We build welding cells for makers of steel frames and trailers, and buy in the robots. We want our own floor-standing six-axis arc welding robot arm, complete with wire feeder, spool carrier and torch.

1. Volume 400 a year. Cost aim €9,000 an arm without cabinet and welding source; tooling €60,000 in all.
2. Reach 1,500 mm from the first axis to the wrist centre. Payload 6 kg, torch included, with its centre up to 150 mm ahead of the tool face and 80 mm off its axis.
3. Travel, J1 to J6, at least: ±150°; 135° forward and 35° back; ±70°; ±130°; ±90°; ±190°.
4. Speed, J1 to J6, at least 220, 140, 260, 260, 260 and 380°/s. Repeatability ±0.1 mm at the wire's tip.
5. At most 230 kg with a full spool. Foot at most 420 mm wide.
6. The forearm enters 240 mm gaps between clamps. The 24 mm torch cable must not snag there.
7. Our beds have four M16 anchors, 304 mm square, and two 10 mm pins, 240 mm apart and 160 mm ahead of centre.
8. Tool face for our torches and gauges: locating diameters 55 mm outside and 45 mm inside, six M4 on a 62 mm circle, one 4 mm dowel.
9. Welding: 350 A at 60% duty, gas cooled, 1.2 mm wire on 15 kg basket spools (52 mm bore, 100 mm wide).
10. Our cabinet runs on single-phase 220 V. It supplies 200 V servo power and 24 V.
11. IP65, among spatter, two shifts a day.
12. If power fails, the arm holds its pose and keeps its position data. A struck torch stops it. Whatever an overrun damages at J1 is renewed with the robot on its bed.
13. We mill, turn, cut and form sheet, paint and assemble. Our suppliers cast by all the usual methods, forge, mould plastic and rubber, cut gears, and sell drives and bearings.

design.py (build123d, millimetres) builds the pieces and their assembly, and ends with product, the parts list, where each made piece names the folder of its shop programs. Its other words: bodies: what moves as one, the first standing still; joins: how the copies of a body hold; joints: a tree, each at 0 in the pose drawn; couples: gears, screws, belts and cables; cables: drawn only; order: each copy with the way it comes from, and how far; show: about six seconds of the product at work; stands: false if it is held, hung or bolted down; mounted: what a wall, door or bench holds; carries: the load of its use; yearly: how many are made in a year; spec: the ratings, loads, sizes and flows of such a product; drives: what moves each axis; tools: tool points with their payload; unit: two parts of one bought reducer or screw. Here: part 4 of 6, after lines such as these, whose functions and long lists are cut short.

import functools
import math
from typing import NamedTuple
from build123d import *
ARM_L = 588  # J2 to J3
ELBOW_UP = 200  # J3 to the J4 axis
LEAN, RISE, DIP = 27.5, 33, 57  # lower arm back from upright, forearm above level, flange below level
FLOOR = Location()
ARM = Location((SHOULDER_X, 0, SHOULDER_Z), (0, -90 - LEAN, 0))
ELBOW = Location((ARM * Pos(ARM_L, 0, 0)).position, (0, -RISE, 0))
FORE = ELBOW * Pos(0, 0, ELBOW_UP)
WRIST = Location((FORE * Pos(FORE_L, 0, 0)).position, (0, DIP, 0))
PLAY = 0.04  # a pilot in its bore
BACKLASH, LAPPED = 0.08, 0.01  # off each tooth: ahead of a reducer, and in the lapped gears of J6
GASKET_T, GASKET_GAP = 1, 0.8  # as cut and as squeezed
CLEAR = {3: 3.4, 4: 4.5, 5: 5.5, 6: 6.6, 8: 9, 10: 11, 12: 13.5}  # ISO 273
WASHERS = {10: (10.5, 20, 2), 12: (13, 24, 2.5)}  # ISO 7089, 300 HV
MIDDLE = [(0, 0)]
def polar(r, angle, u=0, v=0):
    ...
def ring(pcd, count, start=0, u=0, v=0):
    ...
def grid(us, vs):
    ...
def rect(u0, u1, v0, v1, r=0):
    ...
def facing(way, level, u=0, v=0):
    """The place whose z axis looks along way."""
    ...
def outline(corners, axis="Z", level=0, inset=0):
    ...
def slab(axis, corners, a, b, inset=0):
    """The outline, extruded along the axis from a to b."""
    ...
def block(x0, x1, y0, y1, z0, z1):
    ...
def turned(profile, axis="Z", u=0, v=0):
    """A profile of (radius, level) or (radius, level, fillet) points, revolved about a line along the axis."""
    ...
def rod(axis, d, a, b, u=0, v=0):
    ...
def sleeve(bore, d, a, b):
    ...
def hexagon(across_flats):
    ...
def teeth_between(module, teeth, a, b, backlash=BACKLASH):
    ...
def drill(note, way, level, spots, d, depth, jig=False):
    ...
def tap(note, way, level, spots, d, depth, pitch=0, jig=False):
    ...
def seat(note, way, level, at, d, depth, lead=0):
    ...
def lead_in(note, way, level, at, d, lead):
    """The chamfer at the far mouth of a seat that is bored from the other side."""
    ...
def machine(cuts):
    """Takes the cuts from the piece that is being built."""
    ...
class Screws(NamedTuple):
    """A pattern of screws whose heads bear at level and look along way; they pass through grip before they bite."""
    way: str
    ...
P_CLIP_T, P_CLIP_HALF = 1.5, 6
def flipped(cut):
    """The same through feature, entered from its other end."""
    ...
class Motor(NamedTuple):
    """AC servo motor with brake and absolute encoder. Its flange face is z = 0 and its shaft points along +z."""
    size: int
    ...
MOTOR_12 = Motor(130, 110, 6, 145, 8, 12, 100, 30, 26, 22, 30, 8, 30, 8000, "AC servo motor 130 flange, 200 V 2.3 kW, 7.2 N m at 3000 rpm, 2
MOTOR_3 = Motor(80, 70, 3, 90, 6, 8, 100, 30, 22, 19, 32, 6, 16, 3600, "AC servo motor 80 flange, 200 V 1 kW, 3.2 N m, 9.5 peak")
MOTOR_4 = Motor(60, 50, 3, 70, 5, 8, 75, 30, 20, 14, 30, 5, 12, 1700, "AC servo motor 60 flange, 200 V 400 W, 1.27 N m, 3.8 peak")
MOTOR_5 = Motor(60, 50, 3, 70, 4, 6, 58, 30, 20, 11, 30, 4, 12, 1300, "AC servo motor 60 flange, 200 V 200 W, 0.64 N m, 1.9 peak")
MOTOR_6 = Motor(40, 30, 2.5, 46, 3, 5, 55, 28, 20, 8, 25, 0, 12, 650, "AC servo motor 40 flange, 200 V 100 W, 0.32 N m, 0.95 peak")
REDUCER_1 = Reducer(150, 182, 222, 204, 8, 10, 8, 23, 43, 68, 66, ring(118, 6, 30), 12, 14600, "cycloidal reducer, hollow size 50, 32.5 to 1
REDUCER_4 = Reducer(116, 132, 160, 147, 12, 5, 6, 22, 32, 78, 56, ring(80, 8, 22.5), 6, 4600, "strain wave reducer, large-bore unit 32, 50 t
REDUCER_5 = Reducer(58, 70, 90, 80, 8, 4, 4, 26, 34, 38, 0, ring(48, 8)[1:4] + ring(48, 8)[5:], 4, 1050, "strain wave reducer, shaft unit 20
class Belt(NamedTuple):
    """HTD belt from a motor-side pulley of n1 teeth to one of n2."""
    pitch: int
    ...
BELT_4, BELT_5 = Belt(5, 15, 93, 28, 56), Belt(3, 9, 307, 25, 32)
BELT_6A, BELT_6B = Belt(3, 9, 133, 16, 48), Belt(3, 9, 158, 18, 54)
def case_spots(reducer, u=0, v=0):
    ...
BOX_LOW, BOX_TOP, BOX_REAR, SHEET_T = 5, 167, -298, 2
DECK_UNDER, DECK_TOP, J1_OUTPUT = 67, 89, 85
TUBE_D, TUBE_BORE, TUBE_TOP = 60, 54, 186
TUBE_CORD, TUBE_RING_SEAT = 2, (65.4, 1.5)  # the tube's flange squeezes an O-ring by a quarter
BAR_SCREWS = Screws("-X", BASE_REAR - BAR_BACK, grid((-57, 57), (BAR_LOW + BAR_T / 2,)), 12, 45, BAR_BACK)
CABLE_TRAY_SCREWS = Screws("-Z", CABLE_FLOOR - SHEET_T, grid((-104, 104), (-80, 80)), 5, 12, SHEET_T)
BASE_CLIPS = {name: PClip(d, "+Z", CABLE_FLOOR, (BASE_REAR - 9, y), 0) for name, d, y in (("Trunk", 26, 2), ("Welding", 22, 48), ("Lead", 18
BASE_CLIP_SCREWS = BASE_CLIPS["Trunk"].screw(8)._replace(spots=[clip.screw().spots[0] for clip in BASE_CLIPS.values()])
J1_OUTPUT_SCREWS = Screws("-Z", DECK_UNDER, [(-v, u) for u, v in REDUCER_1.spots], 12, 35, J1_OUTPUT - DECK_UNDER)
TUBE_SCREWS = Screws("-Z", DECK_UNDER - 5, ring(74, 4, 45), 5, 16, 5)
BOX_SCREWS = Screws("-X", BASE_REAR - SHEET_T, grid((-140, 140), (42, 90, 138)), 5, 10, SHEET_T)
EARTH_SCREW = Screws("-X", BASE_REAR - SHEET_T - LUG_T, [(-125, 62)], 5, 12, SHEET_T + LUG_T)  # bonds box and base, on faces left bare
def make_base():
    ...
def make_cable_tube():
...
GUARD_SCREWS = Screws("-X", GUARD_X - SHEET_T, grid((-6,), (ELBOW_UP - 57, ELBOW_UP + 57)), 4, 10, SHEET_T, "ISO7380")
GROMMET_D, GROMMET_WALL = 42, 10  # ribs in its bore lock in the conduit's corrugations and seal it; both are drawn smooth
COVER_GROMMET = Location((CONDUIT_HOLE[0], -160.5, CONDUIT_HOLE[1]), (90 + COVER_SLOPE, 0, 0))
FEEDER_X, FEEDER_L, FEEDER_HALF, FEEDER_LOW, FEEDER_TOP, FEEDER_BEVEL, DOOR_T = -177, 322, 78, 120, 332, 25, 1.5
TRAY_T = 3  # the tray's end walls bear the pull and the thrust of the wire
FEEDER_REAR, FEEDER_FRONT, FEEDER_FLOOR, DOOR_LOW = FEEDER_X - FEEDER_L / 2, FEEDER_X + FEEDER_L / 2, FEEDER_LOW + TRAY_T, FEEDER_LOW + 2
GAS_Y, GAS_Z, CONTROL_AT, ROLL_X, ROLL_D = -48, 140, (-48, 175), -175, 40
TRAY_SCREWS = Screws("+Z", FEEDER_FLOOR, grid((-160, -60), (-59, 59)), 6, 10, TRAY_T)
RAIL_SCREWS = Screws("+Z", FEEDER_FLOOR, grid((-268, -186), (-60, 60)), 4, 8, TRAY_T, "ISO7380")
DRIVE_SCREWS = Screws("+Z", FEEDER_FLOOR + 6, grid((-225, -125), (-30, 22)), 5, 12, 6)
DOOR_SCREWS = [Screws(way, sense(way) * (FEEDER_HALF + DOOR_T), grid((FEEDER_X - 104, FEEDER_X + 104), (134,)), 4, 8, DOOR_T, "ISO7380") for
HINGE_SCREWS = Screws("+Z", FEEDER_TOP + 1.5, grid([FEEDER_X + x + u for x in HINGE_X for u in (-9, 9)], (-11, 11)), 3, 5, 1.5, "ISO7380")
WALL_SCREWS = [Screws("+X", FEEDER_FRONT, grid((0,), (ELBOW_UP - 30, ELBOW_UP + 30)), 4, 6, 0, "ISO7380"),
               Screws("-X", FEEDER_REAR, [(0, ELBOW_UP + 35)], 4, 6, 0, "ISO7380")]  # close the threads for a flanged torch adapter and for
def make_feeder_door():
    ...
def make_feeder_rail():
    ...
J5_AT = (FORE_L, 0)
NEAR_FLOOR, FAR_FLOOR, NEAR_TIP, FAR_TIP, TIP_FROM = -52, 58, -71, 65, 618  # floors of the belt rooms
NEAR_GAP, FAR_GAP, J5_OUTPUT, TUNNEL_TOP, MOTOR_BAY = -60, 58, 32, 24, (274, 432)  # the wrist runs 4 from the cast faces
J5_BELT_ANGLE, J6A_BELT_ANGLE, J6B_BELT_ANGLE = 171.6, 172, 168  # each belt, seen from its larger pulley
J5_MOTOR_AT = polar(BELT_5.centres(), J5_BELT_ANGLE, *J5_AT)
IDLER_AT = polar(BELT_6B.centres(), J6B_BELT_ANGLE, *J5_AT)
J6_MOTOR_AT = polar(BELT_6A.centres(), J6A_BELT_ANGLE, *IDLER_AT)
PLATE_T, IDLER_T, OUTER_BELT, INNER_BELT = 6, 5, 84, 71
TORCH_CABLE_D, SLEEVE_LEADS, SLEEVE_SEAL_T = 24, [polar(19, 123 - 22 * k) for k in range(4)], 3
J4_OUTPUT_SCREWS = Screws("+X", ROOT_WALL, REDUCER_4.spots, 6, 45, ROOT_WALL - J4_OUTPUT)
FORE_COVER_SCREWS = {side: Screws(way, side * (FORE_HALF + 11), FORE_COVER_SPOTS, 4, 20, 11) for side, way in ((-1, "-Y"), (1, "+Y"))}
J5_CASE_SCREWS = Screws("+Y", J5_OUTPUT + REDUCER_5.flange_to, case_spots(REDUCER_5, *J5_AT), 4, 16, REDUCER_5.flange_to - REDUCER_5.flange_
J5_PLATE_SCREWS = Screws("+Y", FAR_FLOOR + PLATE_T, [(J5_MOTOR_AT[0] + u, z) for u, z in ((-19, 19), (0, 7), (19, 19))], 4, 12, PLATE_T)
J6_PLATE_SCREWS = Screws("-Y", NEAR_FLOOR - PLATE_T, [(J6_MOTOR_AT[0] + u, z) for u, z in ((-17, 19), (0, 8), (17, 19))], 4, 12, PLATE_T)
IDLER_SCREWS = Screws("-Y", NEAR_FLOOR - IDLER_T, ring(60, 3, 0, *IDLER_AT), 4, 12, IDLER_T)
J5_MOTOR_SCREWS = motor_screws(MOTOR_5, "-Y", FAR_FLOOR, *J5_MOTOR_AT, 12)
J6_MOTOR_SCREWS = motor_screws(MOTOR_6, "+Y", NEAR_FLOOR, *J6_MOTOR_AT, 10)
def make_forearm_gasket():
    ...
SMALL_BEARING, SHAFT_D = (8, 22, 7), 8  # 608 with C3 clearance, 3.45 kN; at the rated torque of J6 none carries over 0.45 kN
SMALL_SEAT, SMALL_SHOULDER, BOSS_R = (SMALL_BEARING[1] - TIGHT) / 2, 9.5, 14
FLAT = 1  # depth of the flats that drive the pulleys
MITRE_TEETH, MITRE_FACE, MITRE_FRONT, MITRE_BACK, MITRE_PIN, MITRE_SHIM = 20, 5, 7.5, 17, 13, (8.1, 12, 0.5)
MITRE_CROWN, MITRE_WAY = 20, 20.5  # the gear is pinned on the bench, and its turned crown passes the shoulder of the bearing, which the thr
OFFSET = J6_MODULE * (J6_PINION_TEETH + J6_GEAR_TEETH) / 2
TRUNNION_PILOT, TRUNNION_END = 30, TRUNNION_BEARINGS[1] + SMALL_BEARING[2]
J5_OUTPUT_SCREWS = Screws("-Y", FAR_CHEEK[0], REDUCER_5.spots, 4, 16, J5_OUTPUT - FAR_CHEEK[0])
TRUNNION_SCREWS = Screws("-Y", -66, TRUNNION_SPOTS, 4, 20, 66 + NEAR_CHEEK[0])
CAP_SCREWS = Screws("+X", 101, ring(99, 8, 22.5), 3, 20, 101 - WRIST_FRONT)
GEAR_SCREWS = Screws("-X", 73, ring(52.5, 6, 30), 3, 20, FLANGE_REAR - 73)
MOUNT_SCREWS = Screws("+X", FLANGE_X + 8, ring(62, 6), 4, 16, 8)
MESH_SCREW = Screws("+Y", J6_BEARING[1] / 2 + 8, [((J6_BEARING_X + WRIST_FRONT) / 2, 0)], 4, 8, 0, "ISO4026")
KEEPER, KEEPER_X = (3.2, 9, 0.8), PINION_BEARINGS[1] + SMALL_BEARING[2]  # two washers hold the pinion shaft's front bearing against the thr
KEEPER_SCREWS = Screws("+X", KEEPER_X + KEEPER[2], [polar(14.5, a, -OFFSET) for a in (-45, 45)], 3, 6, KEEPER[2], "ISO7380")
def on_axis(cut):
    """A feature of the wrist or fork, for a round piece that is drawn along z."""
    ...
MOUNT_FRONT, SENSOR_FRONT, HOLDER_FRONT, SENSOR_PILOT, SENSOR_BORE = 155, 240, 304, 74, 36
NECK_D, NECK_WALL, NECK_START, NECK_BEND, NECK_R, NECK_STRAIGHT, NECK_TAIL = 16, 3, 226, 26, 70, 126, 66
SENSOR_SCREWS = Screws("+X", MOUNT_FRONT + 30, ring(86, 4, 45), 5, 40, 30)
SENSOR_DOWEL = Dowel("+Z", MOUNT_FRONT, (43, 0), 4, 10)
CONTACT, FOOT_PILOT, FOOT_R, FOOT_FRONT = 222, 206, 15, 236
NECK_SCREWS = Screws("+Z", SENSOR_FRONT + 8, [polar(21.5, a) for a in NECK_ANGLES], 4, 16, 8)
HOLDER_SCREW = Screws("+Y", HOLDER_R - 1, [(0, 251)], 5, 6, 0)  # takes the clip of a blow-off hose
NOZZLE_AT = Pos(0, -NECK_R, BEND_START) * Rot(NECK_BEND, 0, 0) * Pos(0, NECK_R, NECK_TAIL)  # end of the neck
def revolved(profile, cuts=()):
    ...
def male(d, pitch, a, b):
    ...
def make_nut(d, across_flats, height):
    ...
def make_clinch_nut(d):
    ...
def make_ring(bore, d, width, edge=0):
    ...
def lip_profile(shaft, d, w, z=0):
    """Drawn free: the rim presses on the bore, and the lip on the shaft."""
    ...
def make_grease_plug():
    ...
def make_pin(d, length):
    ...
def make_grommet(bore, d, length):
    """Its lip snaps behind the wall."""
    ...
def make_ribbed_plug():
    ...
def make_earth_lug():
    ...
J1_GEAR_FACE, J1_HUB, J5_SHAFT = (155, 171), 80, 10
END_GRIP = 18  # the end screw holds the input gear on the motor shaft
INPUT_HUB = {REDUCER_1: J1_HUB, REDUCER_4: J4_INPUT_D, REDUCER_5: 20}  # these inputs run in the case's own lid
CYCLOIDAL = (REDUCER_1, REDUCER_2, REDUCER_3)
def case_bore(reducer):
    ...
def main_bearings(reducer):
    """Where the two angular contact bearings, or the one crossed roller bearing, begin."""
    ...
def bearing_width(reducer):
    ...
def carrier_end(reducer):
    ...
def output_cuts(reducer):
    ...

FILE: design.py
@functools.cache
def make_case(reducer):
    r, flange, bore, end = reducer.barrel / 2 - PLAY / 2, reducer.flange / 2, case_bore(reducer) / 2, reducer.length - 2
    lid = INPUT_HUB.get(reducer, reducer.bore + 14) / 2 + 0.04
    with BuildPart() as case:
        add(turned([(bore, reducer.case_from), (r, reducer.case_from), (r, reducer.flange_from), (flange, reducer.flange_from), (flange, reducer.flange_to), (r, reducer.flange_to),
                    (r, end - 1), (r - 1, end), (lid, end), (lid, carrier_end(reducer) + 1), (bore, carrier_end(reducer) + 1)]))
        if reducer in CYCLOIDAL:
            first, second = main_bearings(reducer)
            add(turned(sleeve(reducer.output + 1, 2 * bore + 1, first + bearing_width(reducer), second)))  # ring of pins
            add(turned(sleeve(reducer.barrel - 5, reducer.barrel + 1, reducer.flange_to + 4, reducer.flange_to + 8.2)), mode=Mode.SUBTRACT)
        machine([drill("", "+Z", reducer.flange_to, case_spots(reducer), CLEAR[reducer.screw], reducer.flange_to - reducer.flange_from)])
    return case.part


@functools.cache
def make_carrier(reducer):
    """The output: carrier with its discs, or flexspline."""
    r, end, w = reducer.output / 2 - PLAY / 2, carrier_end(reducer), bearing_width(reducer)
    grooves = [p for z in main_bearings(reducer) for p in ((r, z - 0.04), (r - w / 4 - 0.04, z - 0.04), (r - w / 4 - 0.04, z + w + 0.04), (r, z + w + 0.04))]
    floor, room = end - 10, INPUT_HUB.get(reducer, 0) / 2 + 5
    inside = [(room, end), (room, floor), (reducer.bore / 2, floor)] if reducer in INPUT_HUB else [(reducer.bore / 2, end)]
    ways = [drill("", "-Z", 0, ring(2 * reducer.cranks, 2), 9, end), *([reducer.dowel.tight()] if reducer.dowel else [])] if reducer.cranks else []
    return revolved([(reducer.bore / 2, 0), (r - 0.6, 0), (r, 0.6), *grooves, (r, end), *inside], output_cuts(reducer) + ways)


@functools.cache
def make_main_bearing(reducer):
    return make_ring(reducer.output - PLAY - bearing_width(reducer) / 2, case_bore(reducer), bearing_width(reducer))


def make_output_seal(reducer):
    return revolved(lip_profile(reducer.output - PLAY, case_bore(reducer), 7, reducer.case_from))


def make_o_ring(bore, cord, z):
    with BuildPart() as o_ring:
        with Locations((0, 0, z)):
            Torus((bore + cord) / 2, cord / 2)
    return o_ring.part


def make_case_o_ring(reducer):
    return make_o_ring(reducer.barrel - 5, 3, reducer.flange_to + 6.1)


def input_hub(reducer, bore):
    """The end of an input that lies in the reducer, from its bore out to behind the lid."""
    r, end = INPUT_HUB[reducer] / 2, carrier_end(reducer)
    return [(bore / 2, end - 9), (r + 4.5, end - 9), (r + 4.5, end + 0.96), (r, end + 0.96), (r, reducer.length - 1.96), (r + 2, reducer.length - 1.96), (r + 2, reducer.length)]


def make_centre_gear():
    low, high = (z - J1_OUTPUT for z in J1_GEAR_FACE)
    with BuildPart() as gear:
        add(teeth_between(J1_MODULE, J1_GEAR_TEETH, low, high))
        add(turned([*input_hub(REDUCER_1, 0)[:-1], (J1_HUB / 2 + 2, low), (0, low)]))
        add(rod("Z", REDUCER_1.bore - 2, 0, high), mode=Mode.SUBTRACT)
    return gear.part


def make_input_gear(reducer, motor, face):
    """face: from the reducer's output to the motor's flange."""
    floor, top, r = face - motor.shaft_l, face - motor.pilot_h - 2, motor.shaft / 2
    with BuildPart() as gear:
        add(turned([(5.75, 12), (reducer.bore / 2 - 1, 12), (reducer.bore / 2 - 1, floor - 4), (r + 7, floor - 4), (r + 7, top), (r + 0.5, top), (r + 0.01, top - 0.5), (r + 0.01, floor),
                    (3.3, floor), (3.3, floor - END_GRIP), (5.75, floor - END_GRIP)]))
        add(keyway(motor, floor, top), mode=Mode.SUBTRACT)
    return gear.part


J4_INPUT_L, J4_PILOT = J4_OUTPUT - J4_INPUT_END, 59
J4_INPUT_CUTS = [J4_PULLEY_SCREWS.tapped()._replace(way="+Z", level=J4_INPUT_L, spots=ring(65, 6))]


def make_j4_wave_generator():
    r, bore = J4_INPUT_D / 2, REDUCER_4.bore / 2
    return revolved([*input_hub(REDUCER_4, REDUCER_4.bore), (r, REDUCER_4.length), (r, J4_INPUT_L), (J4_PILOT / 2 - PLAY / 2, J4_INPUT_L), (J4_PILOT / 2 - PLAY / 2, J4_INPUT_L + 4), (bore, J4_INPUT_L + 4)], J4_INPUT_CUTS)


def make_j5_wave_generator():
    end = OUTER_BELT + 11.5 - J5_OUTPUT
    with BuildPart() as shaft:
        add(turned([*input_hub(REDUCER_5, 0), (J5_SHAFT / 2, REDUCER_5.length), (J5_SHAFT / 2, end), (0, end)]))
        add(block(J5_SHAFT / 2 - FLAT, J5_SHAFT, -J5_SHAFT, J5_SHAFT, end - 18, end), mode=Mode.SUBTRACT)
    return shaft.part


# ---------------------------------------------------------------- belts, pulleys and mitre gears
BELT_LAND, BELT_BACK, BELT_TOOTH, PULLEY_GROOVE = 0.12, 0.25, (0.3, 0.14, 0.39), (0.36, 0.22, 0.43)  # in pitches; half widths at the land and the tip, and depth


def tooth_corners(pitch, shape):
    wide, narrow, deep = (pitch * v for v in shape)
    land = -BELT_LAND * pitch
    return (-wide, land), (-narrow, land - deep), (narrow, land - deep), (wide, land)


def make_belt(belt):
    (r1, r2), c = belt.radii(), belt.centres()
    a = math.asin((r1 - r2) / c)
    run, wrap = c * math.cos(a), r2 * (math.pi - 2 * a)

    def point(s, h):
        """s along the pitch line, clockwise from the top of the first pulley, and h outside it."""
        if s < run:
            return (r1 + h) * math.sin(a) + s * math.cos(a), (r1 + h) * math.cos(a) - s * math.sin(a)
        if s < run + wrap:
            return polar(r2 + h, math.degrees(math.pi / 2 - a - (s - run) / r2), c, 0)
        if s < 2 * run + wrap:
            return c + (r2 + h) * math.sin(a) - (s - run - wrap) * math.cos(a), -(r2 + h) * math.cos(a) - (s - run - wrap) * math.sin(a)
        return polar(r1 + h, math.degrees(a - math.pi / 2 - (s - 2 * run - wrap) / r1))

    inside = [(*point((k + 0.5) * belt.pitch + u, h), -belt.width / 2) for k in range(belt.teeth) for u, h in tooth_corners(belt.pitch, BELT_TOOTH)]
    back = outline([(0, 0, r1 + BELT_BACK * belt.pitch, "round"), (c, 0, r2 + BELT_BACK * belt.pitch, "round")], "Z", -belt.width / 2)
    with BuildPart() as loop:
        extrude(Face(back, [Wire.make_polygon(inside)]), belt.width, dir=(0, 0, 1))
    return loop.part


class Pulley(NamedTuple):
    """HTD pulley about the middle of its belt. It has two flanges; only the large one of a short belt is open toward +z, where the belt slides on.
    A keyway or a D-shaped bore takes the torque; the set screw lies along +x, on the key or the flat."""
    belt: Belt
    large: bool
    heading: float  # of the belt
    bore: int
    hub: float  # length, toward +z or -z
    motor: Motor = None
    nose: bool = False  # bears on the inner ring below
    recess: float = 0  # from below, for the boss that holds that bearing

    def teeth(self):
        return self.belt.n2 if self.large else self.belt.n1

    def open_sided(self):
        return self.large and not self.belt.long()

    def keyed(self):
        return self.motor and self.motor.key

    def land(self):
        """From the axis to the key's top or the flat."""
        return key_top(self.motor) if self.motor else self.bore / 2 - FLAT

    def set_screw(self):
        return Screws("+X", self.land() + 5, [(0, math.copysign(self.belt.width / 2 + 1.5, self.hub) + self.hub / 2 if self.hub else (self.recess - 1) / 2)], 4 if self.keyed() else 3, 5, 0, "ISO4026")

    def hub_d(self):
        return 2 * self.set_screw().level + 1

    def cuts(self):
        if self.bore == J4_PILOT:
            return [drill("", "+Z", self.belt.width / 2 + 1.5, ring(65, 6), CLEAR[4], self.belt.width + 3)]
        out, screw = self.hub_d() / 2 if self.hub else self.belt.radii()[self.large], self.set_screw()
        return [tap("set screw", "+X", out, screw.spots, screw.d, out - self.bore / 2 + FLAT + 0.5)]


def make_pulley(pulley):
    belt, r, half = pulley.belt, pulley.belt.radii()[pulley.large], pulley.belt.width / 2 + 0.5
    first = belt.grooves(pulley.heading)[pulley.large]
    with BuildPart() as wheel:
        add(slab("Z", [polar(r + h, first + math.degrees((k * belt.pitch + u) / r)) for k in range(pulley.teeth()) for u, h in tooth_corners(belt.pitch, PULLEY_GROOVE)], -half, half))
        add([rod("Z", 2 * r + 3.5, side * half, side * (half + 1)) for side in ((-1,) if pulley.open_sided() else (-1, 1))])
        if pulley.open_sided():
            add(rod("Z", 2 * r - 1.2 * belt.pitch, half, half + 1))
        if pulley.hub:
            add(rod("Z", pulley.hub_d(), math.copysign(half + 1, pulley.hub), math.copysign(half + 1, pulley.hub) + pulley.hub))
        if pulley.recess:
            add(rod("Z", 2 * BOSS_R + 2, -half - 1, pulley.recess - half - 1), mode=Mode.SUBTRACT)
        if pulley.nose:
            add(rod("Z", 10.4, pulley.recess - half - 2, pulley.recess - half))
        add(rod("Z", pulley.bore + 0.02, -20, 20), mode=Mode.SUBTRACT)
        if pulley.keyed():
            add(keyway(pulley.motor, -20, 20), mode=Mode.SUBTRACT)
        elif pulley.bore != J4_PILOT:
            add(block(pulley.land() + 0.02, pulley.bore / 2 + 0.5, -pulley.bore / 2, pulley.bore / 2, min(pulley.hub, 0) + pulley.recess - half - 1, max(pulley.hub, 0) + half + 1))
        machine(pulley.cuts())
    return wheel.part


MITRE_TURN = 180 / MITRE_TEETH  # a gap of one mitre gear faces a tooth of the other
MITRE_SHAFT_TURN = MITRE_TURN - DIP - RISE
J5_HEADING, J6A_HEADING, J6B_HEADING = 180 - J5_BELT_ANGLE, J6A_BELT_ANGLE - 180, J6B_BELT_ANGLE - 180
J4_MOTOR_PULLEY, J4_INPUT_PULLEY = Pulley(BELT_4, False, 180, MOTOR_4.shaft, -7, MOTOR_4), Pulley(BELT_4, True, 180, J4_PILOT, 0)
J5_MOTOR_PULLEY, J5_INPUT_PULLEY = Pulley(BELT_5, False, J5_HEADING, MOTOR_5.shaft, -7, MOTOR_5), Pulley(BELT_5, True, J5_HEADING, J5_SHAFT, 5.5)
J6_MOTOR_PULLEY, LARGE_IDLER_PULLEY = Pulley(BELT_6A, False, J6A_HEADING, MOTOR_6.shaft, -5.5, MOTOR_6), Pulley(BELT_6A, True, J6A_HEADING, SHAFT_D, 0, nose=True, recess=7)
SMALL_IDLER_PULLEY = Pulley(BELT_6B, False, J6B_HEADING, SHAFT_D, 5.5, nose=True)
MITRE_PULLEY = Pulley(BELT_6B, True, J6B_HEADING - MITRE_SHAFT_TURN, SHAFT_D, 5.5, nose=True, recess=TRUNNION_END - OUTER_BELT + 7)


@functools.cache
def make_mitre_gear():
    """Module 1, about the apex of its pitch cone."""
    r, k45, alpha = MITRE_TEETH / 2, math.sqrt(0.5), math.radians(20)
    back = r / k45
    roll = lambda h: math.acos(min(back * math.cos(alpha) / (back + h), 1))
    half = lambda h: math.degrees((math.pi / 2 - LAPPED) / (2 * back) + math.tan(alpha) - alpha - math.tan(roll(h)) + roll(h)) / k45
    flank = [(side * half(h), (r + h * k45) / (r - h * k45)) for side in (-1, 1) for h in (1, 0.65, 0.3, 0, -0.3, -0.6, -0.85, -1.25)[::side]]
    toe = 2 * r - MITRE_FACE / k45 - MITRE_FRONT
    crown = lambda z: Wire.make_polygon([(*polar(z * slope, 360 * k / MITRE_TEETH + angle), z) for k in range(MITRE_TEETH) for angle, slope in flank])
    with BuildPart() as gear:
        add(Solid.make_loft([crown(4), crown(r + 2)], ruled=True))
        add(turned([(0, MITRE_FRONT), (toe, MITRE_FRONT), (toe + 2, MITRE_FRONT - 2), (r + 1.5, r - 1.5), (r - 1.2, r + 1.2), (0, r + 1.2)]), mode=Mode.INTERSECT)
        add(rod("Z", MITRE_CROWN, 0, MITRE_BACK), mode=Mode.INTERSECT)
        add(turned([(0, r + 1), (7, r + 1), (7, MITRE_BACK - 1), (5.2, MITRE_BACK - 1), (5.2, MITRE_BACK), (0, MITRE_BACK)]))
        add([rod("Z", SHAFT_D + 0.02, 0, MITRE_BACK), rod("X", 3, -r, r, 0, MITRE_PIN)], mode=Mode.SUBTRACT)
    return gear.part


# ---------------------------------------------------------------- connectors and fittings
class Bulkhead(NamedTuple):
    """A fitting whose collar bears on z = 0, with its thread toward -z."""
    thread: int
    pitch: float
    shank: int
    collar: int  # across flats
    bore: float
    body: tuple  # (radius, height) outward from the collar
    flared: bool = False

    def threads(self):
        return male(self.thread, self.pitch, 0, -self.shank)


PUSH_IN = Bulkhead(12, 1, 14, 17, 5, ((7, 5), (7, 15), (5.5, 15), (5.5, 18)))
BARB = Bulkhead(12, 1, 12, 17, 4, ((8, 5), (8, 10), (10, 10), (10, 22), (4, 24), (3.5, 36), (4.5, 36), (3.5, 46)))
ROUND_SOCKET = Bulkhead(24, 1.5, 16, 30, 0, ((13, 5), (13, 20)))
WELD_TERMINAL = Bulkhead(24, 1.5, 16, 30, 0, ((13, 5), (13, 10)))
WIRE_INLET = Bulkhead(24, 1.5, 16, 42, 2, ((14, 5), (14, 9), (10, 12)))
WIRE_TRUMPET = WIRE_INLET._replace(shank=20, flared=True)
TRUMPET_R, TRUMPET_ANGLE, TRUMPET_THROAT, TRUMPET_NUT = 55, 53, 8, 27  # leads the wire in from the tangent of the coil, full or empty
GUIDE_D = 6
TORCH_SOCKET = Bulkhead(24, 1.5, 16, 36, GUIDE_D + 0.1, ((17, 5), (17, 44), (19, 44), (19, 58)))
GLAND = Bulkhead(32, 1.5, 12, 40, WELD_D, ((18, 5), (18, 16), (15, 22)))
WELD_LUG = 30  # on the torch socket
SOCKET_TAIL, TAIL_OFF = 24, 8  # the socket's gas nipple and sensor plug: their end behind the wall, and how far off the wire
# The torch cable ends in a power pin that is no thicker than itself. It is fed in from the fork, through sleeve seal and rear grommet, into the socket,
# where a set screw bears on its flat; a key reaches that from above, between feeder and elbow
SOCKET_MOUTH, PIN_D, PIN_L, FERRULE_L, PIN_RING = TORCH_SOCKET.body[-1][1], 20, 26, 14, (17, 2, 37)
PIN_NOSE, PIN_LOCK = SOCKET_MOUTH - PIN_L, SOCKET_MOUTH - 7
PIN_RECESS, GUIDE_END, GUIDE_RING, GUIDE_RING_AT = 8, PIN_NOSE + 6, (4.5, 1), PIN_NOSE + 3.5  # the guide tube ends in the pin, where an O-ring keeps the gas out of it
PLUG_SCREW = Screws("+Z", ELBOW_UP + PIN_D / 2 - FLAT + 8, [(FEEDER_FRONT + PIN_LOCK, 0)], 6, 8, 0, "ISO4026")
SOCKET_CUTS = [tap("", "+Y", TORCH_SOCKET.body[-1][0], [(0, PIN_LOCK)], PLUG_SCREW.d, 10), seat("", "+Z", SOCKET_MOUTH, (0, 0), PIN_D, PIN_L + 1, 0.6)]
ANGLE_TERMINAL = (13, 2, -28)  # floor of its side socket, from the gland
WELD_BLOCK = rect(-18, 18, -26, 26, 3)  # foot of the welding terminal's insulating block, which its boot grips


def trumpet():
    """The flare that runs through the hose outlet and its nut."""
    top, r, leg = WIRE_TRUMPET.body[-1][1], WIRE_TRUMPET.bore / 2, TRUMPET_R * math.tan(math.radians(TRUMPET_ANGLE / 2))
    rim = polar(leg + 3, TRUMPET_ANGLE - 90, r, TRUMPET_THROAT - leg)
    return turned([(0, top + 1), (r, top + 1), (r, TRUMPET_THROAT - leg, TRUMPET_R), rim, (0, rim[1])])


@functools.cache
def make_bulkhead(fitting):
    r, top = fitting.thread / 2, fitting.body[-1][1]
    with BuildPart() as part:
        add(turned([(0, -fitting.shank), (r, -fitting.shank), (r, 5), *fitting.body, (0, top)]))
        add(slab("Z", hexagon(fitting.collar), 0, 5))
        if fitting is TORCH_SOCKET:
            add([rod("X", WELD_D + 2, -22, 0, 0, WELD_LUG), rod("Z", 6, -SOCKET_TAIL, 0, -TAIL_OFF, 0), rod("Z", 6, -SOCKET_TAIL, 0, 0, TAIL_OFF)])
            add(rod("Z", 3.6, -SOCKET_TAIL, PIN_NOSE, -TAIL_OFF, 0), mode=Mode.SUBTRACT)
            machine(SOCKET_CUTS)
        if fitting is WELD_TERMINAL:  # insulating block, and blade for the lug of the supply lead; the terminal's boot covers both
            add([slab("Z", WELD_BLOCK, 0, 5), slab("Z", rect(-14, 14, -18, 18, 2), 5, top)])
            add(slab("X", rect(-12, 12, top - 2, top + 20, 2), -2.5, 2.5))
            add(rod("X", 8.5, -3, 3, 0, top + 11), mode=Mode.SUBTRACT)
        if fitting is ROUND_SOCKET:
            add(rod("Z", 22, top - 8, top), mode=Mode.SUBTRACT)
        if fitting.bore:
            add(trumpet() if fitting.flared else rod("Z", fitting.bore, -fitting.shank, top), mode=Mode.SUBTRACT)
    return part.part


def make_torch_plug():
    r, (root, _, z) = (PIN_D - PLAY) / 2, PIN_RING
    with BuildPart() as pin:
        add(turned([(1, PIN_NOSE), (r - 0.6, PIN_NOSE), (r, PIN_NOSE + 1.5), (r, SOCKET_MOUTH), (TORCH_CABLE_D / 2 - 0.6, SOCKET_MOUTH), (TORCH_CABLE_D / 2, SOCKET_MOUTH + 1.5),
                    (TORCH_CABLE_D / 2, SOCKET_MOUTH + FERRULE_L), (1, SOCKET_MOUTH + FERRULE_L)]))
        add(turned(sleeve(root, PIN_D + 1, z - 1.35, z + 1.35)), mode=Mode.SUBTRACT)  # groove of the O-ring
        add(block(-r, r, PIN_D / 2 - FLAT, PIN_D, PIN_LOCK - 4, PIN_LOCK + 4), mode=Mode.SUBTRACT)
        add(rod("Z", 3, PIN_NOSE, SOCKET_MOUTH + FERRULE_L, -5.5, 0), mode=Mode.SUBTRACT)  # gas
        machine([seat("recess for the guide tube", "-Z", PIN_NOSE, (0, 0), TORCH_SOCKET.bore, PIN_RECESS, 0.4), lead_in("way of the wire", "-Z", PIN_NOSE + PIN_RECESS, (0, 0), 2, 1)])
    return pin.part


def make_terminal_boot():
    """The supply lead's lug is drawn in through the neck and bolted to the blade; then the boot is pushed home over the block"""
    with BuildPart() as boot:
        add([slab("Z", WELD_BLOCK, 0, 40, -2), rod("Z", 24, 38, 80)])
        add([slab("Z", WELD_BLOCK, 0, 37.5, 0.4), rod("Z", WELD_D - 1, 37, 80)], mode=Mode.SUBTRACT)
    return boot.part


def make_trumpet_nut():
    seat_z, mouth = -OUTLET_GRIP, -OUTLET_GRIP - TRUMPET_NUT
    with BuildPart() as nut:
        add([slab("Z", hexagon(30), seat_z - 8, seat_z), turned([(0, seat_z), (14.5, seat_z), (14.5, mouth + 14), (26, mouth + 2), (26, mouth), (0, mouth)])])
        add([trumpet(), rod("Z", WIRE_TRUMPET.thread, -WIRE_TRUMPET.shank - 0.6, 0)], mode=Mode.SUBTRACT)
    return nut.part


def make_angle_terminal():
    """Joins the four inner welding cores to the outer line behind the gland, whose nut it is, so that none bends there"""
    x, y, z = ANGLE_TERMINAL
    with BuildPart() as terminal:
        add([rod("Z", 42, -16, -3), slab("Z", rect(-14, x + 10, y - 15, y + 13, 3), z - 12, -16)])
        add([rod("Z", GLAND.thread, -GLAND.shank - 2, 0), rod("Z", WELD_D, z + 6, 0), rod("X", BASE_CLIPS["Welding"].d + 1, x, x + 10, y, z)], mode=Mode.SUBTRACT)
    return terminal.part


def make_socket(at, pin, pitch, columns, rows):
    half = SOCKET_SPANS[at] / 2
    insert = rect(9.5 - half, half - 9.5, -17, 17, 2)
    with BuildPart() as socket:
        add([slab("Z", rect(-half - 5, half + 5, -21.5, 21.5, 4), 0, 4), slab("Z", rect(5 - half, half - 5, -21.5, 21.5, 4), 4, 12), slab("Z", insert, -16, 0)])
        add(slab("Z", insert, 5, 12), mode=Mode.SUBTRACT)
        add(block(8, 11, 15, 18, 4, 12))  # key against a plug that is turned round
        with GridLocations(pitch, pitch, columns, rows):
            add(rod("Z", pin, 4, 11))
        machine([drill("", "+Z", 4, SOCKET_HOLES[at], CLEAR[4], 4)])
    return socket.part


CELL_D, CELL_L = 26, 50  # size C


def make_cell_holder():
    with BuildPart() as holder:
        add([slab("Z", rect(-39, 39, -8, 8, 3), 0, 4), block(-CELL_L / 2 - 3, CELL_L / 2 + 3, -6, 6, 0, 24), block(-10, 10, -14.5, 14.5, 0, 20.5)])
        add([rod("X", CELL_D, -CELL_L / 2, CELL_L / 2, 0, 4 + CELL_D / 2), block(-CELL_L / 2, CELL_L / 2, -7, 7, 17, 30), slab("X", rect(-13, 13, 4, 17, 1), -10, 10)], mode=Mode.SUBTRACT)
        machine([drill("", "+Z", 4, [(x - BATTERY_AT[0], 0) for x, _ in BATTERY_SCREWS.spots], CLEAR[3], 4)])
    return holder.part


def make_cell():
    return revolved([(0, -CELL_L / 2), (CELL_D / 2, -CELL_L / 2, 1), (CELL_D / 2, CELL_L / 2 - 1.5, 1), (3, CELL_L / 2 - 1.5), (3, CELL_L / 2), (0, CELL_L / 2)])


JUNCTION_Y, JUNCTION_Z = (-112, -BARREL_R), (176, 234)


def make_harness_connector():
    """Keyed plugs between the trunks and the leads of J3 to J6"""
    with BuildPart() as connector:
        add([slab("Y", rect(120, 171, *JUNCTION_Z, 2), JUNCTION_Y[0], JUNCTION_Y[1] - 1), slab("Y", rect(169, 185, 181, 219, 2), JUNCTION_SCREWS.level, JUNCTION_Y[1])])
        machine([JUNCTION_SCREWS.holes()])
    return connector.part


def make_saddle_clip():
    r, t = WELD_D / 2, 1.5
    with BuildPart() as clip:
        add(slab("X", [(-23, 0), (23, 0), (23, t), (r + t, t, 1), (r + t, WELD_D + t, r + t - 0.1), (-r - t, WELD_D + t, r + t - 0.1), (-r - t, t, 1), (-23, t)], -6, 6))
        add(slab("X", [(-r, -1), (r, -1), (r, WELD_D, r - 0.1), (-r, WELD_D, r - 0.1)], -6, 6), mode=Mode.SUBTRACT)
        machine([drill("", "+Z", t, grid((0,), (-18, 18)), CLEAR[4], t)])
    return clip.part


def make_p_clip(size):
    r = size.d / 2 + P_CLIP_T
    with BuildPart() as clip:
        add([rod("X", 2 * r, -P_CLIP_HALF, P_CLIP_HALF, 0, r), block(-P_CLIP_HALF, P_CLIP_HALF, -2, size.foot() + 6, 0, 2 * P_CLIP_T)])
        add([rod("X", size.d, -P_CLIP_HALF, P_CLIP_HALF, 0, r), rod("Z", CLEAR[5], 0, 2 * P_CLIP_T, 0, size.foot())], mode=Mode.SUBTRACT)
    return clip.part


# ---------------------------------------------------------------- wire feeder, spool and torch
# The rolls face the far door, which swings clear of the welding line.
ROLL_AT, DRIVE_PLATE, FEED_MOTOR = (ROLL_X, ELBOW_UP - ROLL_D / 2 - 0.6), (-8, -16), (ROLL_X, -42)
INLET_GUIDE, OUTLET_GUIDE = -212, -138
GUIDE_SCREW = Screws("+Y", GUIDE_D / 2 + 5, [(OUTLET_GUIDE, ELBOW_UP)], 4, 5, 0, "ISO4026")
FEED_DRIVE_CUTS = [DRIVE_SCREWS.holes(), tap("", "+Y", 8, GUIDE_SCREW.spots, GUIDE_SCREW.d, 8)]
VALVE_PORT = 19
FEED_ROLL = [(0, 6), (ROLL_D / 2, 6), (ROLL_D / 2, -6), (6, -6), (6, -18), (22, -18), (22, -28), (0, -28)]


def make_feed_drive():
    with BuildPart() as drive:
        add([slab("Z", rect(-233, -117, -38, 30, 4), FEEDER_FLOOR, DRIVE_SCREWS.level), slab("Y", rect(-218, -132, FEEDER_FLOOR, 262, 3), *DRIVE_PLATE)])
        add([slab("Y", rect(ROLL_X - 30, ROLL_X + 30, 150, 215, 8), DRIVE_PLATE[1], -66), rod("Z", 52, 215, 296, *FEED_MOTOR)])  # worm gear and motor
        add([block(x - 6, x + 6, DRIVE_PLATE[0], 8, ELBOW_UP - 8, ELBOW_UP + 8) for x in (INLET_GUIDE, OUTLET_GUIDE)])
        add([rod("Y", ROLL_D, 6, DRIVE_PLATE[0], ROLL_X, ELBOW_UP + ROLL_D / 2 + 0.6), slab("Y", rect(-216, -134, 236, 250, 5), 7, DRIVE_PLATE[0]), rod("Z", 18, 250, 280, -142, 1)])  # pressure arm
        add([rod("X", d, x - 7, x + 7, *J4_AT) for d, x in ((2, INLET_GUIDE), (GUIDE_D + 0.1, OUTLET_GUIDE))], mode=Mode.SUBTRACT)
        add([rod("Y", 12.08, 0, -20, *ROLL_AT), rod("Y", 45, -17.96, -28.04, *ROLL_AT)], mode=Mode.SUBTRACT)
        machine(FEED_DRIVE_CUTS)
    return drive.part


def make_guide_tube():
    """Carries the pushed wire from 11 ahead of the nip of the rolls, into the torch socket, to the liner in the cable's pin"""
    groove = FEEDER_FRONT + GUIDE_RING_AT
    with BuildPart() as tube:
        add(turned(sleeve(2, GUIDE_D, ROLL_X + 11, FEEDER_FRONT + GUIDE_END)))
        add(turned(sleeve(GUIDE_RING[0], GUIDE_D + 1, groove - 0.7, groove + 0.7)), mode=Mode.SUBTRACT)
    return tube.part


def make_feed_roll():
    return revolved(FEED_ROLL)


def make_gas_valve():
    """The gas hose feeds its side port; the thread of its spare inlet is the nut of the gas inlet"""
    with BuildPart() as valve:
        add([block(-9, 9, -9, 9, 0, 44), rod("Y", 18, 9, 27, 0, 33), rod("X", 10, 9, 15, 0, VALVE_PORT)])
        add([rod("Z", 12, 0, 13), rod("Z", 4, 0, 44), rod("X", 4, 0, 15, 0, VALVE_PORT)], mode=Mode.SUBTRACT)
    return valve.part


def make_feeder_foot():
    return revolved([(0, -22), (9, -22, 2), (12.5, 0), (3, 0), (3, 8.5), (0, 8.5)])


def make_door_hinge():
    """Either door swings up on these once its two screws are out; each is drawn as one piece, with no joint"""
    with BuildPart() as hinge:
        add([slab("Z", rect(-15, 15, -16, 16, 2), 0, 1.5), rod("X", 8, -15, 15, 0, 4.5)])
        machine([drill("", "+Z", 1.5, grid((-9, 9), (-11, 11)), CLEAR[3], 1.5)])
    return hinge.part


HUB_FROM, COIL, BASKET_WIRE = SPOOL_Y - SPOOL_BACK, (170, 278), 4
SPOOL_AXLE_CUTS = [tap("", "-Z", 0, ring(74, 3, -90), 8, HUB_FROM - 3)]
SPOOL_HUB = [(15.05, HUB_FROM - 2.95), (42, HUB_FROM - 2.95), (42, HUB_FROM), (25.5, HUB_FROM), (25.5, HUB_FROM + SPOOL_W - 2), (25, HUB_FROM + SPOOL_W - 2), (25, HUB_FROM + SPOOL_W + 14),
             (20, HUB_FROM + SPOOL_W + 14), (20, 103.95), (15.05, 103.95)]


def make_spool_axle():
    with BuildPart() as axle:
        add([slab("Z", [(*at, 9, "round") for at in SPOOL_AXLE_CUTS[0].spots], 0, HUB_FROM - 3), rod("Z", 30, 0, 104), rod("Z", 38, 104, 112)])
        add(rod("Z", 13, 0, 112), mode=Mode.SUBTRACT)
        machine(SPOOL_AXLE_CUTS)
    return axle.part


def make_basket():
    r, w = BASKET_WIRE / 2, SPOOL_W
    with BuildPart() as basket:
        for z in (r, w - r):
            add([turned(rect(SPOOL_D / 2 - 2 * r, SPOOL_D / 2, z - r, z + r, r - 0.2)), turned(sleeve(SPOOL_BORE, SPOOL_BORE + 12, z - r, z + r))])
        for angle in range(90, 450, 60):
            u = [(SPOOL_BORE / 2 + 2, 0.3), (SPOOL_D / 2 - r, 0.3), (SPOOL_D / 2 - r, 2 * r - 0.3), (COIL[0] / 2, 2 * r - 0.3)]
            u += [(x, w - z) for x, z in u[::-1]] + [(SPOOL_BORE / 2 + 2, w - 2 * r + 0.3), (COIL[0] / 2 - 2 * r, w - 2 * r + 0.3), (COIL[0] / 2 - 2 * r, 2 * r - 0.3), (SPOOL_BORE / 2 + 2, 2 * r - 0.3)]
            add(slab("Y", u, -1.5, 1.5).moved(Rot(0, 0, angle)))
    return basket.part


def make_coil():
    return revolved(sleeve(COIL[0] + 0.04, COIL[1], BASKET_WIRE - 0.3, SPOOL_W - BASKET_WIRE + 0.3))


# Current and gas pass the sensor in an insulated conductor, with sockets for torch cable and neck
CABLE_SOCKET, CONDUCTOR_HEAD, NECK_SEAL = 170, 200, 212
CONDUCTOR = [(TORCH_CABLE_D / 2, MOUNT_FRONT - 3), (14, MOUNT_FRONT - 3), (14, CONDUCTOR_HEAD), (16, CONDUCTOR_HEAD), (16, CONTACT), (NECK_D / 2 + 0.5, CONTACT), (NECK_D / 2, CONTACT - 0.5),
             (NECK_D / 2, NECK_SEAL + 1), (NECK_D / 2 + 1.2, NECK_SEAL + 1), (NECK_D / 2 + 1.2, NECK_SEAL - 1), (NECK_D / 2, NECK_SEAL - 1), (NECK_D / 2, FOOT_PILOT - 1), (6, FOOT_PILOT - 1),
             (6, CABLE_SOCKET), (TORCH_CABLE_D / 2, CABLE_SOCKET)]
SENSOR_BUSH = [(14, MOUNT_FRONT - 6), (16, MOUNT_FRONT - 6), (16, CONDUCTOR_HEAD - 5), (SENSOR_BORE / 2, CONDUCTOR_HEAD - 5), (SENSOR_BORE / 2, CONTACT), (16, CONTACT), (16, CONDUCTOR_HEAD), (14, CONDUCTOR_HEAD)]
SENSOR = [(16, MOUNT_FRONT - 6), (SENSOR_PILOT / 2 - PLAY / 2, MOUNT_FRONT - 6), (SENSOR_PILOT / 2 - PLAY / 2, MOUNT_FRONT), (50, MOUNT_FRONT), (50, 172), (49, 173), (49, 176), (50, 177), (50, 191),
          (47, 193), (47, 203, 4), (31, 215), (29, 215), (29, SENSOR_FRONT - 1), (28, SENSOR_FRONT), (SENSOR_BORE / 2, SENSOR_FRONT), (SENSOR_BORE / 2, CONDUCTOR_HEAD - 5), (16, CONDUCTOR_HEAD - 5)]
SENSOR_CUTS = [on_axis(SENSOR_SCREWS.sunk(215, 10)), on_axis(SENSOR_SCREWS.holes()), NECK_SCREWS.tapped(), SENSOR_DOWEL.easy(), drill("", "-Y", -50, [(0, 164)], 3, 4)]
CONTACT_TIP = [(0.7, 45), (3, 45), (3, 52.5), (4, 52.5), (4, 76), (2.5, 86), (0.7, 86)]

# ================================================================ places
J1_REDUCER, J1_MOTOR = Pos(0, 0, J1_OUTPUT), facing("-Z", J1_MOTOR_FACE, J1_MOTOR_X, 0)
J2_REDUCER, J2_MOTOR = facing("+Y", J2_OUTPUT, *SHOULDER), facing("-Y", J2_MOTOR_FACE, *SHOULDER) * Rot(0, 0, 180)
J3_REDUCER, J3_MOTOR = ELBOW * facing("+Y", J3_OUTPUT), ELBOW * facing("-Y", J3_MOTOR_FACE)
J4_REDUCER, J4_MOTOR = ELBOW * facing("-X", J4_OUTPUT, *J4_AT), ELBOW * facing("-X", J4_MOTOR_FACE, J4_MOTOR_Y, ELBOW_UP)
J5_REDUCER, J5_MOTOR = FORE * facing("+Y", J5_OUTPUT, *J5_AT), FORE * facing("+Y", FAR_FLOOR, *J5_MOTOR_AT)
J6_MOTOR, IDLER = FORE * facing("-Y", NEAR_FLOOR, *J6_MOTOR_AT), FORE * facing("-Y", 0, *IDLER_AT)
J2_CARRIER, J3_CARRIER, J5_CARRIER = ARM * facing("+Y", J2_OUTPUT), ARM * facing("+Y", J3_OUTPUT, ARM_L, 0), WRIST * facing("+Y", J5_OUTPUT)
J1_BODY, J4_BODY, J6_BODY = J1_MOTOR * Rot(0, 0, 180), J4_MOTOR * Rot(0, 0, 90), J6_MOTOR * Rot(0, 0, 180)  # turned for their plugs
J6_AXIS, PINION_AXIS, TRUNNION_AXIS = WRIST * facing("+X", 0), WRIST * facing("+X", 0, -OFFSET, 0), WRIST * facing("-Y", 0)
MITRE_AXIS = TRUNNION_AXIS * Rot(0, 0, MITRE_TURN)
MITRE_GEARS = PINION_AXIS, MITRE_AXIS * Pos(0, 0, OFFSET)
NOZZLE_END = J6_AXIS * NOZZLE_AT
SPOOL = facing("+Y", SPOOL_BACK, *SPOOL_AT)
FEED_AXIS = ELBOW * facing("+Y", 0, *ROLL_AT)
GLAND_PLACE = facing("-Y", GLAND_FACE - 3, *GLAND_AT)
TURRET_GROMMET, ELBOW_GROMMET = facing("+X", CONDUIT_WALL[1], *CONDUIT_AT), ELBOW * COVER_GROMMET
PULLEYS = {  # place, pulley, body
    "J4 motor pulley": (J4_MOTOR * Pos(0, 0, J4_MOTOR_FACE - J4_BELT_X), J4_MOTOR_PULLEY, "J4 rotor"),
    "J4 input pulley": (J4_REDUCER * Pos(0, 0, J4_OUTPUT - J4_BELT_X), J4_INPUT_PULLEY, "J4 input"),
    "J5 motor pulley": (J5_MOTOR * Pos(0, 0, OUTER_BELT - FAR_FLOOR), J5_MOTOR_PULLEY, "J5 rotor"),
    "J5 input pulley": (J5_REDUCER * Pos(0, 0, OUTER_BELT - J5_OUTPUT), J5_INPUT_PULLEY, "J5 input"),
    "J6 motor pulley": (J6_MOTOR * Pos(0, 0, INNER_BELT + NEAR_FLOOR), J6_MOTOR_PULLEY, "J6 rotor"),
    "Large idler pulley": (IDLER * Pos(0, 0, INNER_BELT), LARGE_IDLER_PULLEY, "idler"),
    "Small idler pulley": (IDLER * Pos(0, 0, OUTER_BELT), SMALL_IDLER_PULLEY, "idler"),
    "Mitre pulley": (MITRE_AXIS * Pos(0, 0, OUTER_BELT), MITRE_PULLEY, "mitre shaft")}
BULKHEADS = {  # fitting, places, thickness of the wall
    "Welding interface": (ROUND_SOCKET, [facing("-X", PANEL_OUT, *WELD_SOCKET)], SHEET_T),
    "Welding terminal": (WELD_TERMINAL, [facing("-X", PANEL_OUT, *WELD_STUD)], SHEET_T),
    "Push-in fitting": (PUSH_IN, [facing("-X", PANEL_OUT, *at) for at in FITTINGS], SHEET_T),
    "Gland": (GLAND, [GLAND_PLACE], 3),
    "Hose outlet": (WIRE_TRUMPET, [HOSE_OUTLET], OUTLET_GRIP),
    "Wire inlet": (WIRE_INLET, [ELBOW * facing("-X", FEEDER_REAR, *J4_AT)], TRAY_T),
    "Control socket": (ROUND_SOCKET, [ELBOW * facing("-X", FEEDER_REAR, *CONTROL_AT)], TRAY_T),
    "Gas inlet": (BARB, [ELBOW * facing("-X", FEEDER_REAR, GAS_Y, GAS_Z)], TRAY_T),
    "Air outlet": (BARB, [ELBOW * facing("+X", FEEDER_FRONT, GAS_Y, GAS_Z)], TRAY_T),
    "Torch socket": (TORCH_SOCKET, [ELBOW * facing("+X", FEEDER_FRONT, *J4_AT)], TRAY_T)}
LOCK_NUTS = {12: (17, 4), 24: (30, 6), 32: (38, 6)}  # across flats, height
GAS_VALVE = ELBOW * facing("+X", FEEDER_REAR + TRAY_T, GAS_Y, GAS_Z)
WASHER = (6.4, 28, 2)
END_SCREW = Screws("+Z", PINION_TO + WASHER[2], MIDDLE, 6, 16, WASHER[2])
GEAR_END_SCREWS = [Screws("+Z", motor.shaft_l + END_GRIP, MIDDLE, 6, 30, END_GRIP) for motor in (MOTOR_12, MOTOR_3)]
SCREWS = {  # frame, pattern, body
    "J1 output screw": (FLOOR, J1_OUTPUT_SCREWS, "base"), "Tube screw": (FLOOR, TUBE_SCREWS, "base"), "Box screw": (FLOOR, BOX_SCREWS, "base"), "Earth screw": (FLOOR, EARTH_SCREW, "base"),
    "Panel screw": (FLOOR, PANEL_SCREWS, "base"), "Socket screw": (FLOOR, SOCKET_SCREWS, "base"), "Zero block screw": (FLOOR, ZERO_SCREWS, "base"),
    "Board screw": (FLOOR, BOARD_SCREWS, "base"), "Cell holder screw": (FLOOR, BATTERY_SCREWS, "base"),
    "J1 case screw": (FLOOR, J1_CASE_SCREWS, "turret"), "J1 motor screw": (FLOOR, J1_MOTOR_SCREWS, "turret"), "J1 stop screw": (FLOOR, J1_STOP_SCREW, "turret"),
    "J2 case screw": (FLOOR, J2_CASE_SCREWS, "turret"), "J2 motor screw": (FLOOR, J2_MOTOR_SCREWS, "turret"), "Far hood screw": (FLOOR, HOOD_SCREWS[0], "turret"),
    "Near hood screw": (FLOOR, HOOD_SCREWS[1], "turret"), "Side cover screw": (FLOOR, SIDE_SCREWS, "turret"), "Gland plate screw": (FLOOR, GLAND_SCREWS, "turret"),
    "Post screw": (FLOOR, POST_SCREWS, "turret"), "Spool plate screw": (FLOOR, PLATE_SCREWS, "turret"), "Spool axle screw": (FLOOR, HUB_SCREWS, "turret"),
    "J1 end screw": (J1_MOTOR, END_SCREW, "J1 rotor"), "J2 end screw": (J2_MOTOR, GEAR_END_SCREWS[0], "J2 rotor"), "J3 end screw": (J3_MOTOR, GEAR_END_SCREWS[1], "J3 rotor"),
    "J2 output screw": (ARM, J2_OUTPUT_SCREWS, "lower arm"), "J3 output screw": (ARM, J3_OUTPUT_SCREWS, "lower arm"), "J2 stop screw": (ARM, J2_STOP_SCREW, "lower arm"),
    "J3 stop screw": (ARM, J3_STOP_SCREW, "lower arm"), "Clip screw": (ARM, CLIP_SCREWS, "lower arm"),
    "Elbow clip screw": (ARM, CONDUIT_CLIP.screw(), "lower arm"), "Guard screw": (ELBOW, GUARD_SCREWS, "elbow"), "Torch plug screw": (ELBOW, PLUG_SCREW, "elbow"),
    "Stop bar screw": (FLOOR, BAR_SCREWS, "base"), "Cable tray screw": (FLOOR, CABLE_TRAY_SCREWS, "base"), "Harness clip screw": (FLOOR, BASE_CLIP_SCREWS, "base"),
    **{f"{name} clip screw": (FLOOR, clip.screw(), "turret") for name, clip in TURRET_CLIPS.items()},
    "J3 case screw": (ELBOW, J3_CASE_SCREWS, "elbow"), "J3 motor screw": (ELBOW, J3_MOTOR_SCREWS, "elbow"), "J4 case screw": (ELBOW, J4_CASE_SCREWS, "elbow"),
    "J4 motor screw": (ELBOW, J4_MOTOR_SCREWS, "elbow"), "J4 plate screw": (ELBOW, J4_PLATE_SCREWS, "elbow"), "Tension screw": (ELBOW, JACK_SCREW, "elbow"),
    "Connector screw": (ELBOW, JUNCTION_SCREWS, "elbow"), "Rear plate screw": (ELBOW, REAR_SCREWS, "elbow"), "Elbow cover screw": (ELBOW, ELBOW_COVER_SCREWS, "elbow"),
    "Bracket screw": (ELBOW, BRACKET_SCREWS, "elbow"), "Tray screw": (ELBOW, TRAY_SCREWS, "elbow"), "Rail screw": (ELBOW, RAIL_SCREWS, "elbow"),
    "Feed drive screw": (ELBOW, DRIVE_SCREWS, "elbow"), "Near door screw": (ELBOW, DOOR_SCREWS[0], "elbow"), "Far door screw": (ELBOW, DOOR_SCREWS[1], "elbow"),
    "Front wall screw": (ELBOW, WALL_SCREWS[0], "elbow"), "Rear wall screw": (ELBOW, WALL_SCREWS[1], "elbow"),
    "Hinge screw": (ELBOW, HINGE_SCREWS, "elbow"), "Guide tube screw": (ELBOW, GUIDE_SCREW, "elbow"), "J4 pulley screw": (ELBOW, J4_PULLEY_SCREWS, "J4 input"),
    "J4 output screw": (FORE, J4_OUTPUT_SCREWS, "forearm"), "J5 case screw": (FORE, J5_CASE_SCREWS, "forearm"), "J5 motor screw": (FORE, J5_MOTOR_SCREWS, "forearm"),
    "J5 plate screw": (FORE, J5_PLATE_SCREWS, "forearm"), "J6 motor screw": (FORE, J6_MOTOR_SCREWS, "forearm"), "J6 plate screw": (FORE, J6_PLATE_SCREWS, "forearm"),
    "Idler screw": (FORE, IDLER_SCREWS, "forearm"), "Near cover screw": (FORE, FORE_COVER_SCREWS[-1], "forearm"), "Far cover screw": (FORE, FORE_COVER_SCREWS[1], "forearm"),
    "J5 output screw": (WRIST, J5_OUTPUT_SCREWS, "wrist"), "Trunnion screw": (WRIST, TRUNNION_SCREWS, "wrist"), "Wrist cap screw": (WRIST, CAP_SCREWS, "wrist"), "Keeper screw": (WRIST, KEEPER_SCREWS, "wrist"),
    "J6 gear screw": (WRIST, GEAR_SCREWS, "flange"), "Mount screw": (WRIST, MOUNT_SCREWS, "flange"), "Sensor screw": (WRIST, SENSOR_SCREWS, "flange"),
    "Mesh screw": (WRIST, MESH_SCREW, "wrist"), "Hose clip screw": (J6_AXIS, HOLDER_SCREW, "flange"), "Neck screw": (J6_AXIS, NECK_SCREWS, "flange"),
    **{f"{name} set screw": (at, pulley.set_screw(), body) for name, (at, pulley, body) in PULLEYS.items() if pulley is not J4_INPUT_PULLEY}}
CLINCHED = {  # the screws that have clinch nuts: thickness of the sheet, and the copies that the nuts are pressed into, in turn
    "Zero block": (SHEET_T, "Connector box"), "Cell holder": (SHEET_T, "Connector box"), "Panel": (SHEET_T, "Connector box"), "Socket": (SHEET_T, "Connector panel"),
    "Tray": (BRACKET_T, "Feeder bracket"), "Feed drive": (TRAY_T, "Feeder tray"), "Near door": (TRAY_T, "Feeder tray"), "Far door": (TRAY_T, "Feeder tray"),
    "Front wall": (TRAY_T, "Feeder tray"), "Rear wall": (TRAY_T, "Feeder tray"), "Rail": (SHEET_T, "Feeder rail"), "Hinge": (DOOR_T, "Feeder door"), "Harness clip": (SHEET_T, "Cable tray")}
GASKET_IN = (GASKET_T - GASKET_GAP) / 2  # a gasket is drawn as cut, so far into each of its two faces


def screws(name):
    frame, pattern, _ = SCREWS[name]
    return pattern.at(frame)


def washers(name):
    frame, pattern, _ = SCREWS[name]
    return [frame * facing(pattern.way, pattern.level, *at) * Pos(0, 0, -pattern.washer) * make_ring(*WASHERS[pattern.d]) for at in pattern.spots]


def clinch_nuts(name):
    frame, pattern, _ = SCREWS[f"{name} screw"]
    back = flipped(pattern.clinched(CLINCHED[name][0]))
    return [frame * facing(back.way, back.level, *at) * make_clinch_nut(pattern.d) for at in pattern.spots]


def wheel(name):
    at, pulley, _ = PULLEYS[name]
    return at * make_pulley(pulley)


def belt_from(name):
    at, pulley, _ = PULLEYS[name]
    return at * Rot(0, 0, pulley.heading) * make_belt(pulley.belt)


def fittings(name):
    fitting, places, _ = BULKHEADS[name]
    return [at * make_bulkhead(fitting) for at in places]


def lock_nuts(name):
    fitting, places, wall = BULKHEADS[name]
    return [at * Pos(0, 0, -wall - LOCK_NUTS[fitting.thread][1]) * make_nut(fitting.thread, *LOCK_NUTS[fitting.thread]) for at in places]


if __name__ == "__main__":
    inner_608, outer_608 = make_ring(8, 12.5, 7), make_ring(12.9, 22, 7, 0.3)
    stop_buffer, grease_plug, door, rail, clip, foot, hinge = make_stop_buffer(), make_grease_plug(), make_feeder_door(), make_feeder_rail(), make_saddle_clip(), make_feeder_foot(), make_door_hinge()
    standoff, cross_pin, grommet = make_ring(3, 4.2, STANDOFF_H), make_pin(3, 14), make_grommet(CONDUIT_D, GROMMET_D, GROMMET_WALL)
    forearm_gasket, ribbed_plug, keeper, outlet_bush = make_forearm_gasket(), make_ribbed_plug(), make_ring(*KEEPER), make_outlet_bush()
    assembly = Compound(children=[
        FLOOR * make_base(),  # Base-1
        FLOOR * make_cable_tube(),  # Cable tube-1
        Pos(0, 0, DECK_UNDER + TUBE_RING_SEAT[1] / 2) * make_o_ring(TUBE_D, TUBE_CORD, 0),  # Tube O-ring-1
        FLOOR * make_tube_liner(),  # Tube liner-1
        FLOOR * make_cable_tray(),  # Cable tray-1
        *[clips["Trunk"].place() * make_p_clip(clips["Trunk"]) for clips in (BASE_CLIPS, TURRET_CLIPS)],  # Trunk clip
        *[clips["Welding"].place() * make_p_clip(clips["Welding"]) for clips in (BASE_CLIPS, TURRET_CLIPS)],  # Welding clip
        *[clips["Lead"].place() * make_p_clip(clips["Lead"]) for clips in (BASE_CLIPS, TURRET_CLIPS)],  # Lead clip
        FLOOR * make_j1_stop_bar(),  # J1 stop bar-1
        FLOOR * make_connector_box(),  # Connector box-1
        FLOOR * make_connector_panel(),  # Connector panel-1
        FLOOR * make_zero_block(),  # Zero block-1
        facing("-X", BOX_SCREWS.level, *EARTH_SCREW.spots[0]) * make_earth_lug(),  # Earth lug-1
        Pos(*BOARD_AT, BOARD_Z) * make_battery_board(),  # Battery board-1
        *[Pos(*at, BOX_LOW) * standoff for at in BOARD_SPOTS],  # Standoff
        Pos(*BATTERY_AT, BOX_LOW + SHEET_T) * make_cell_holder(),  # Cell holder-1
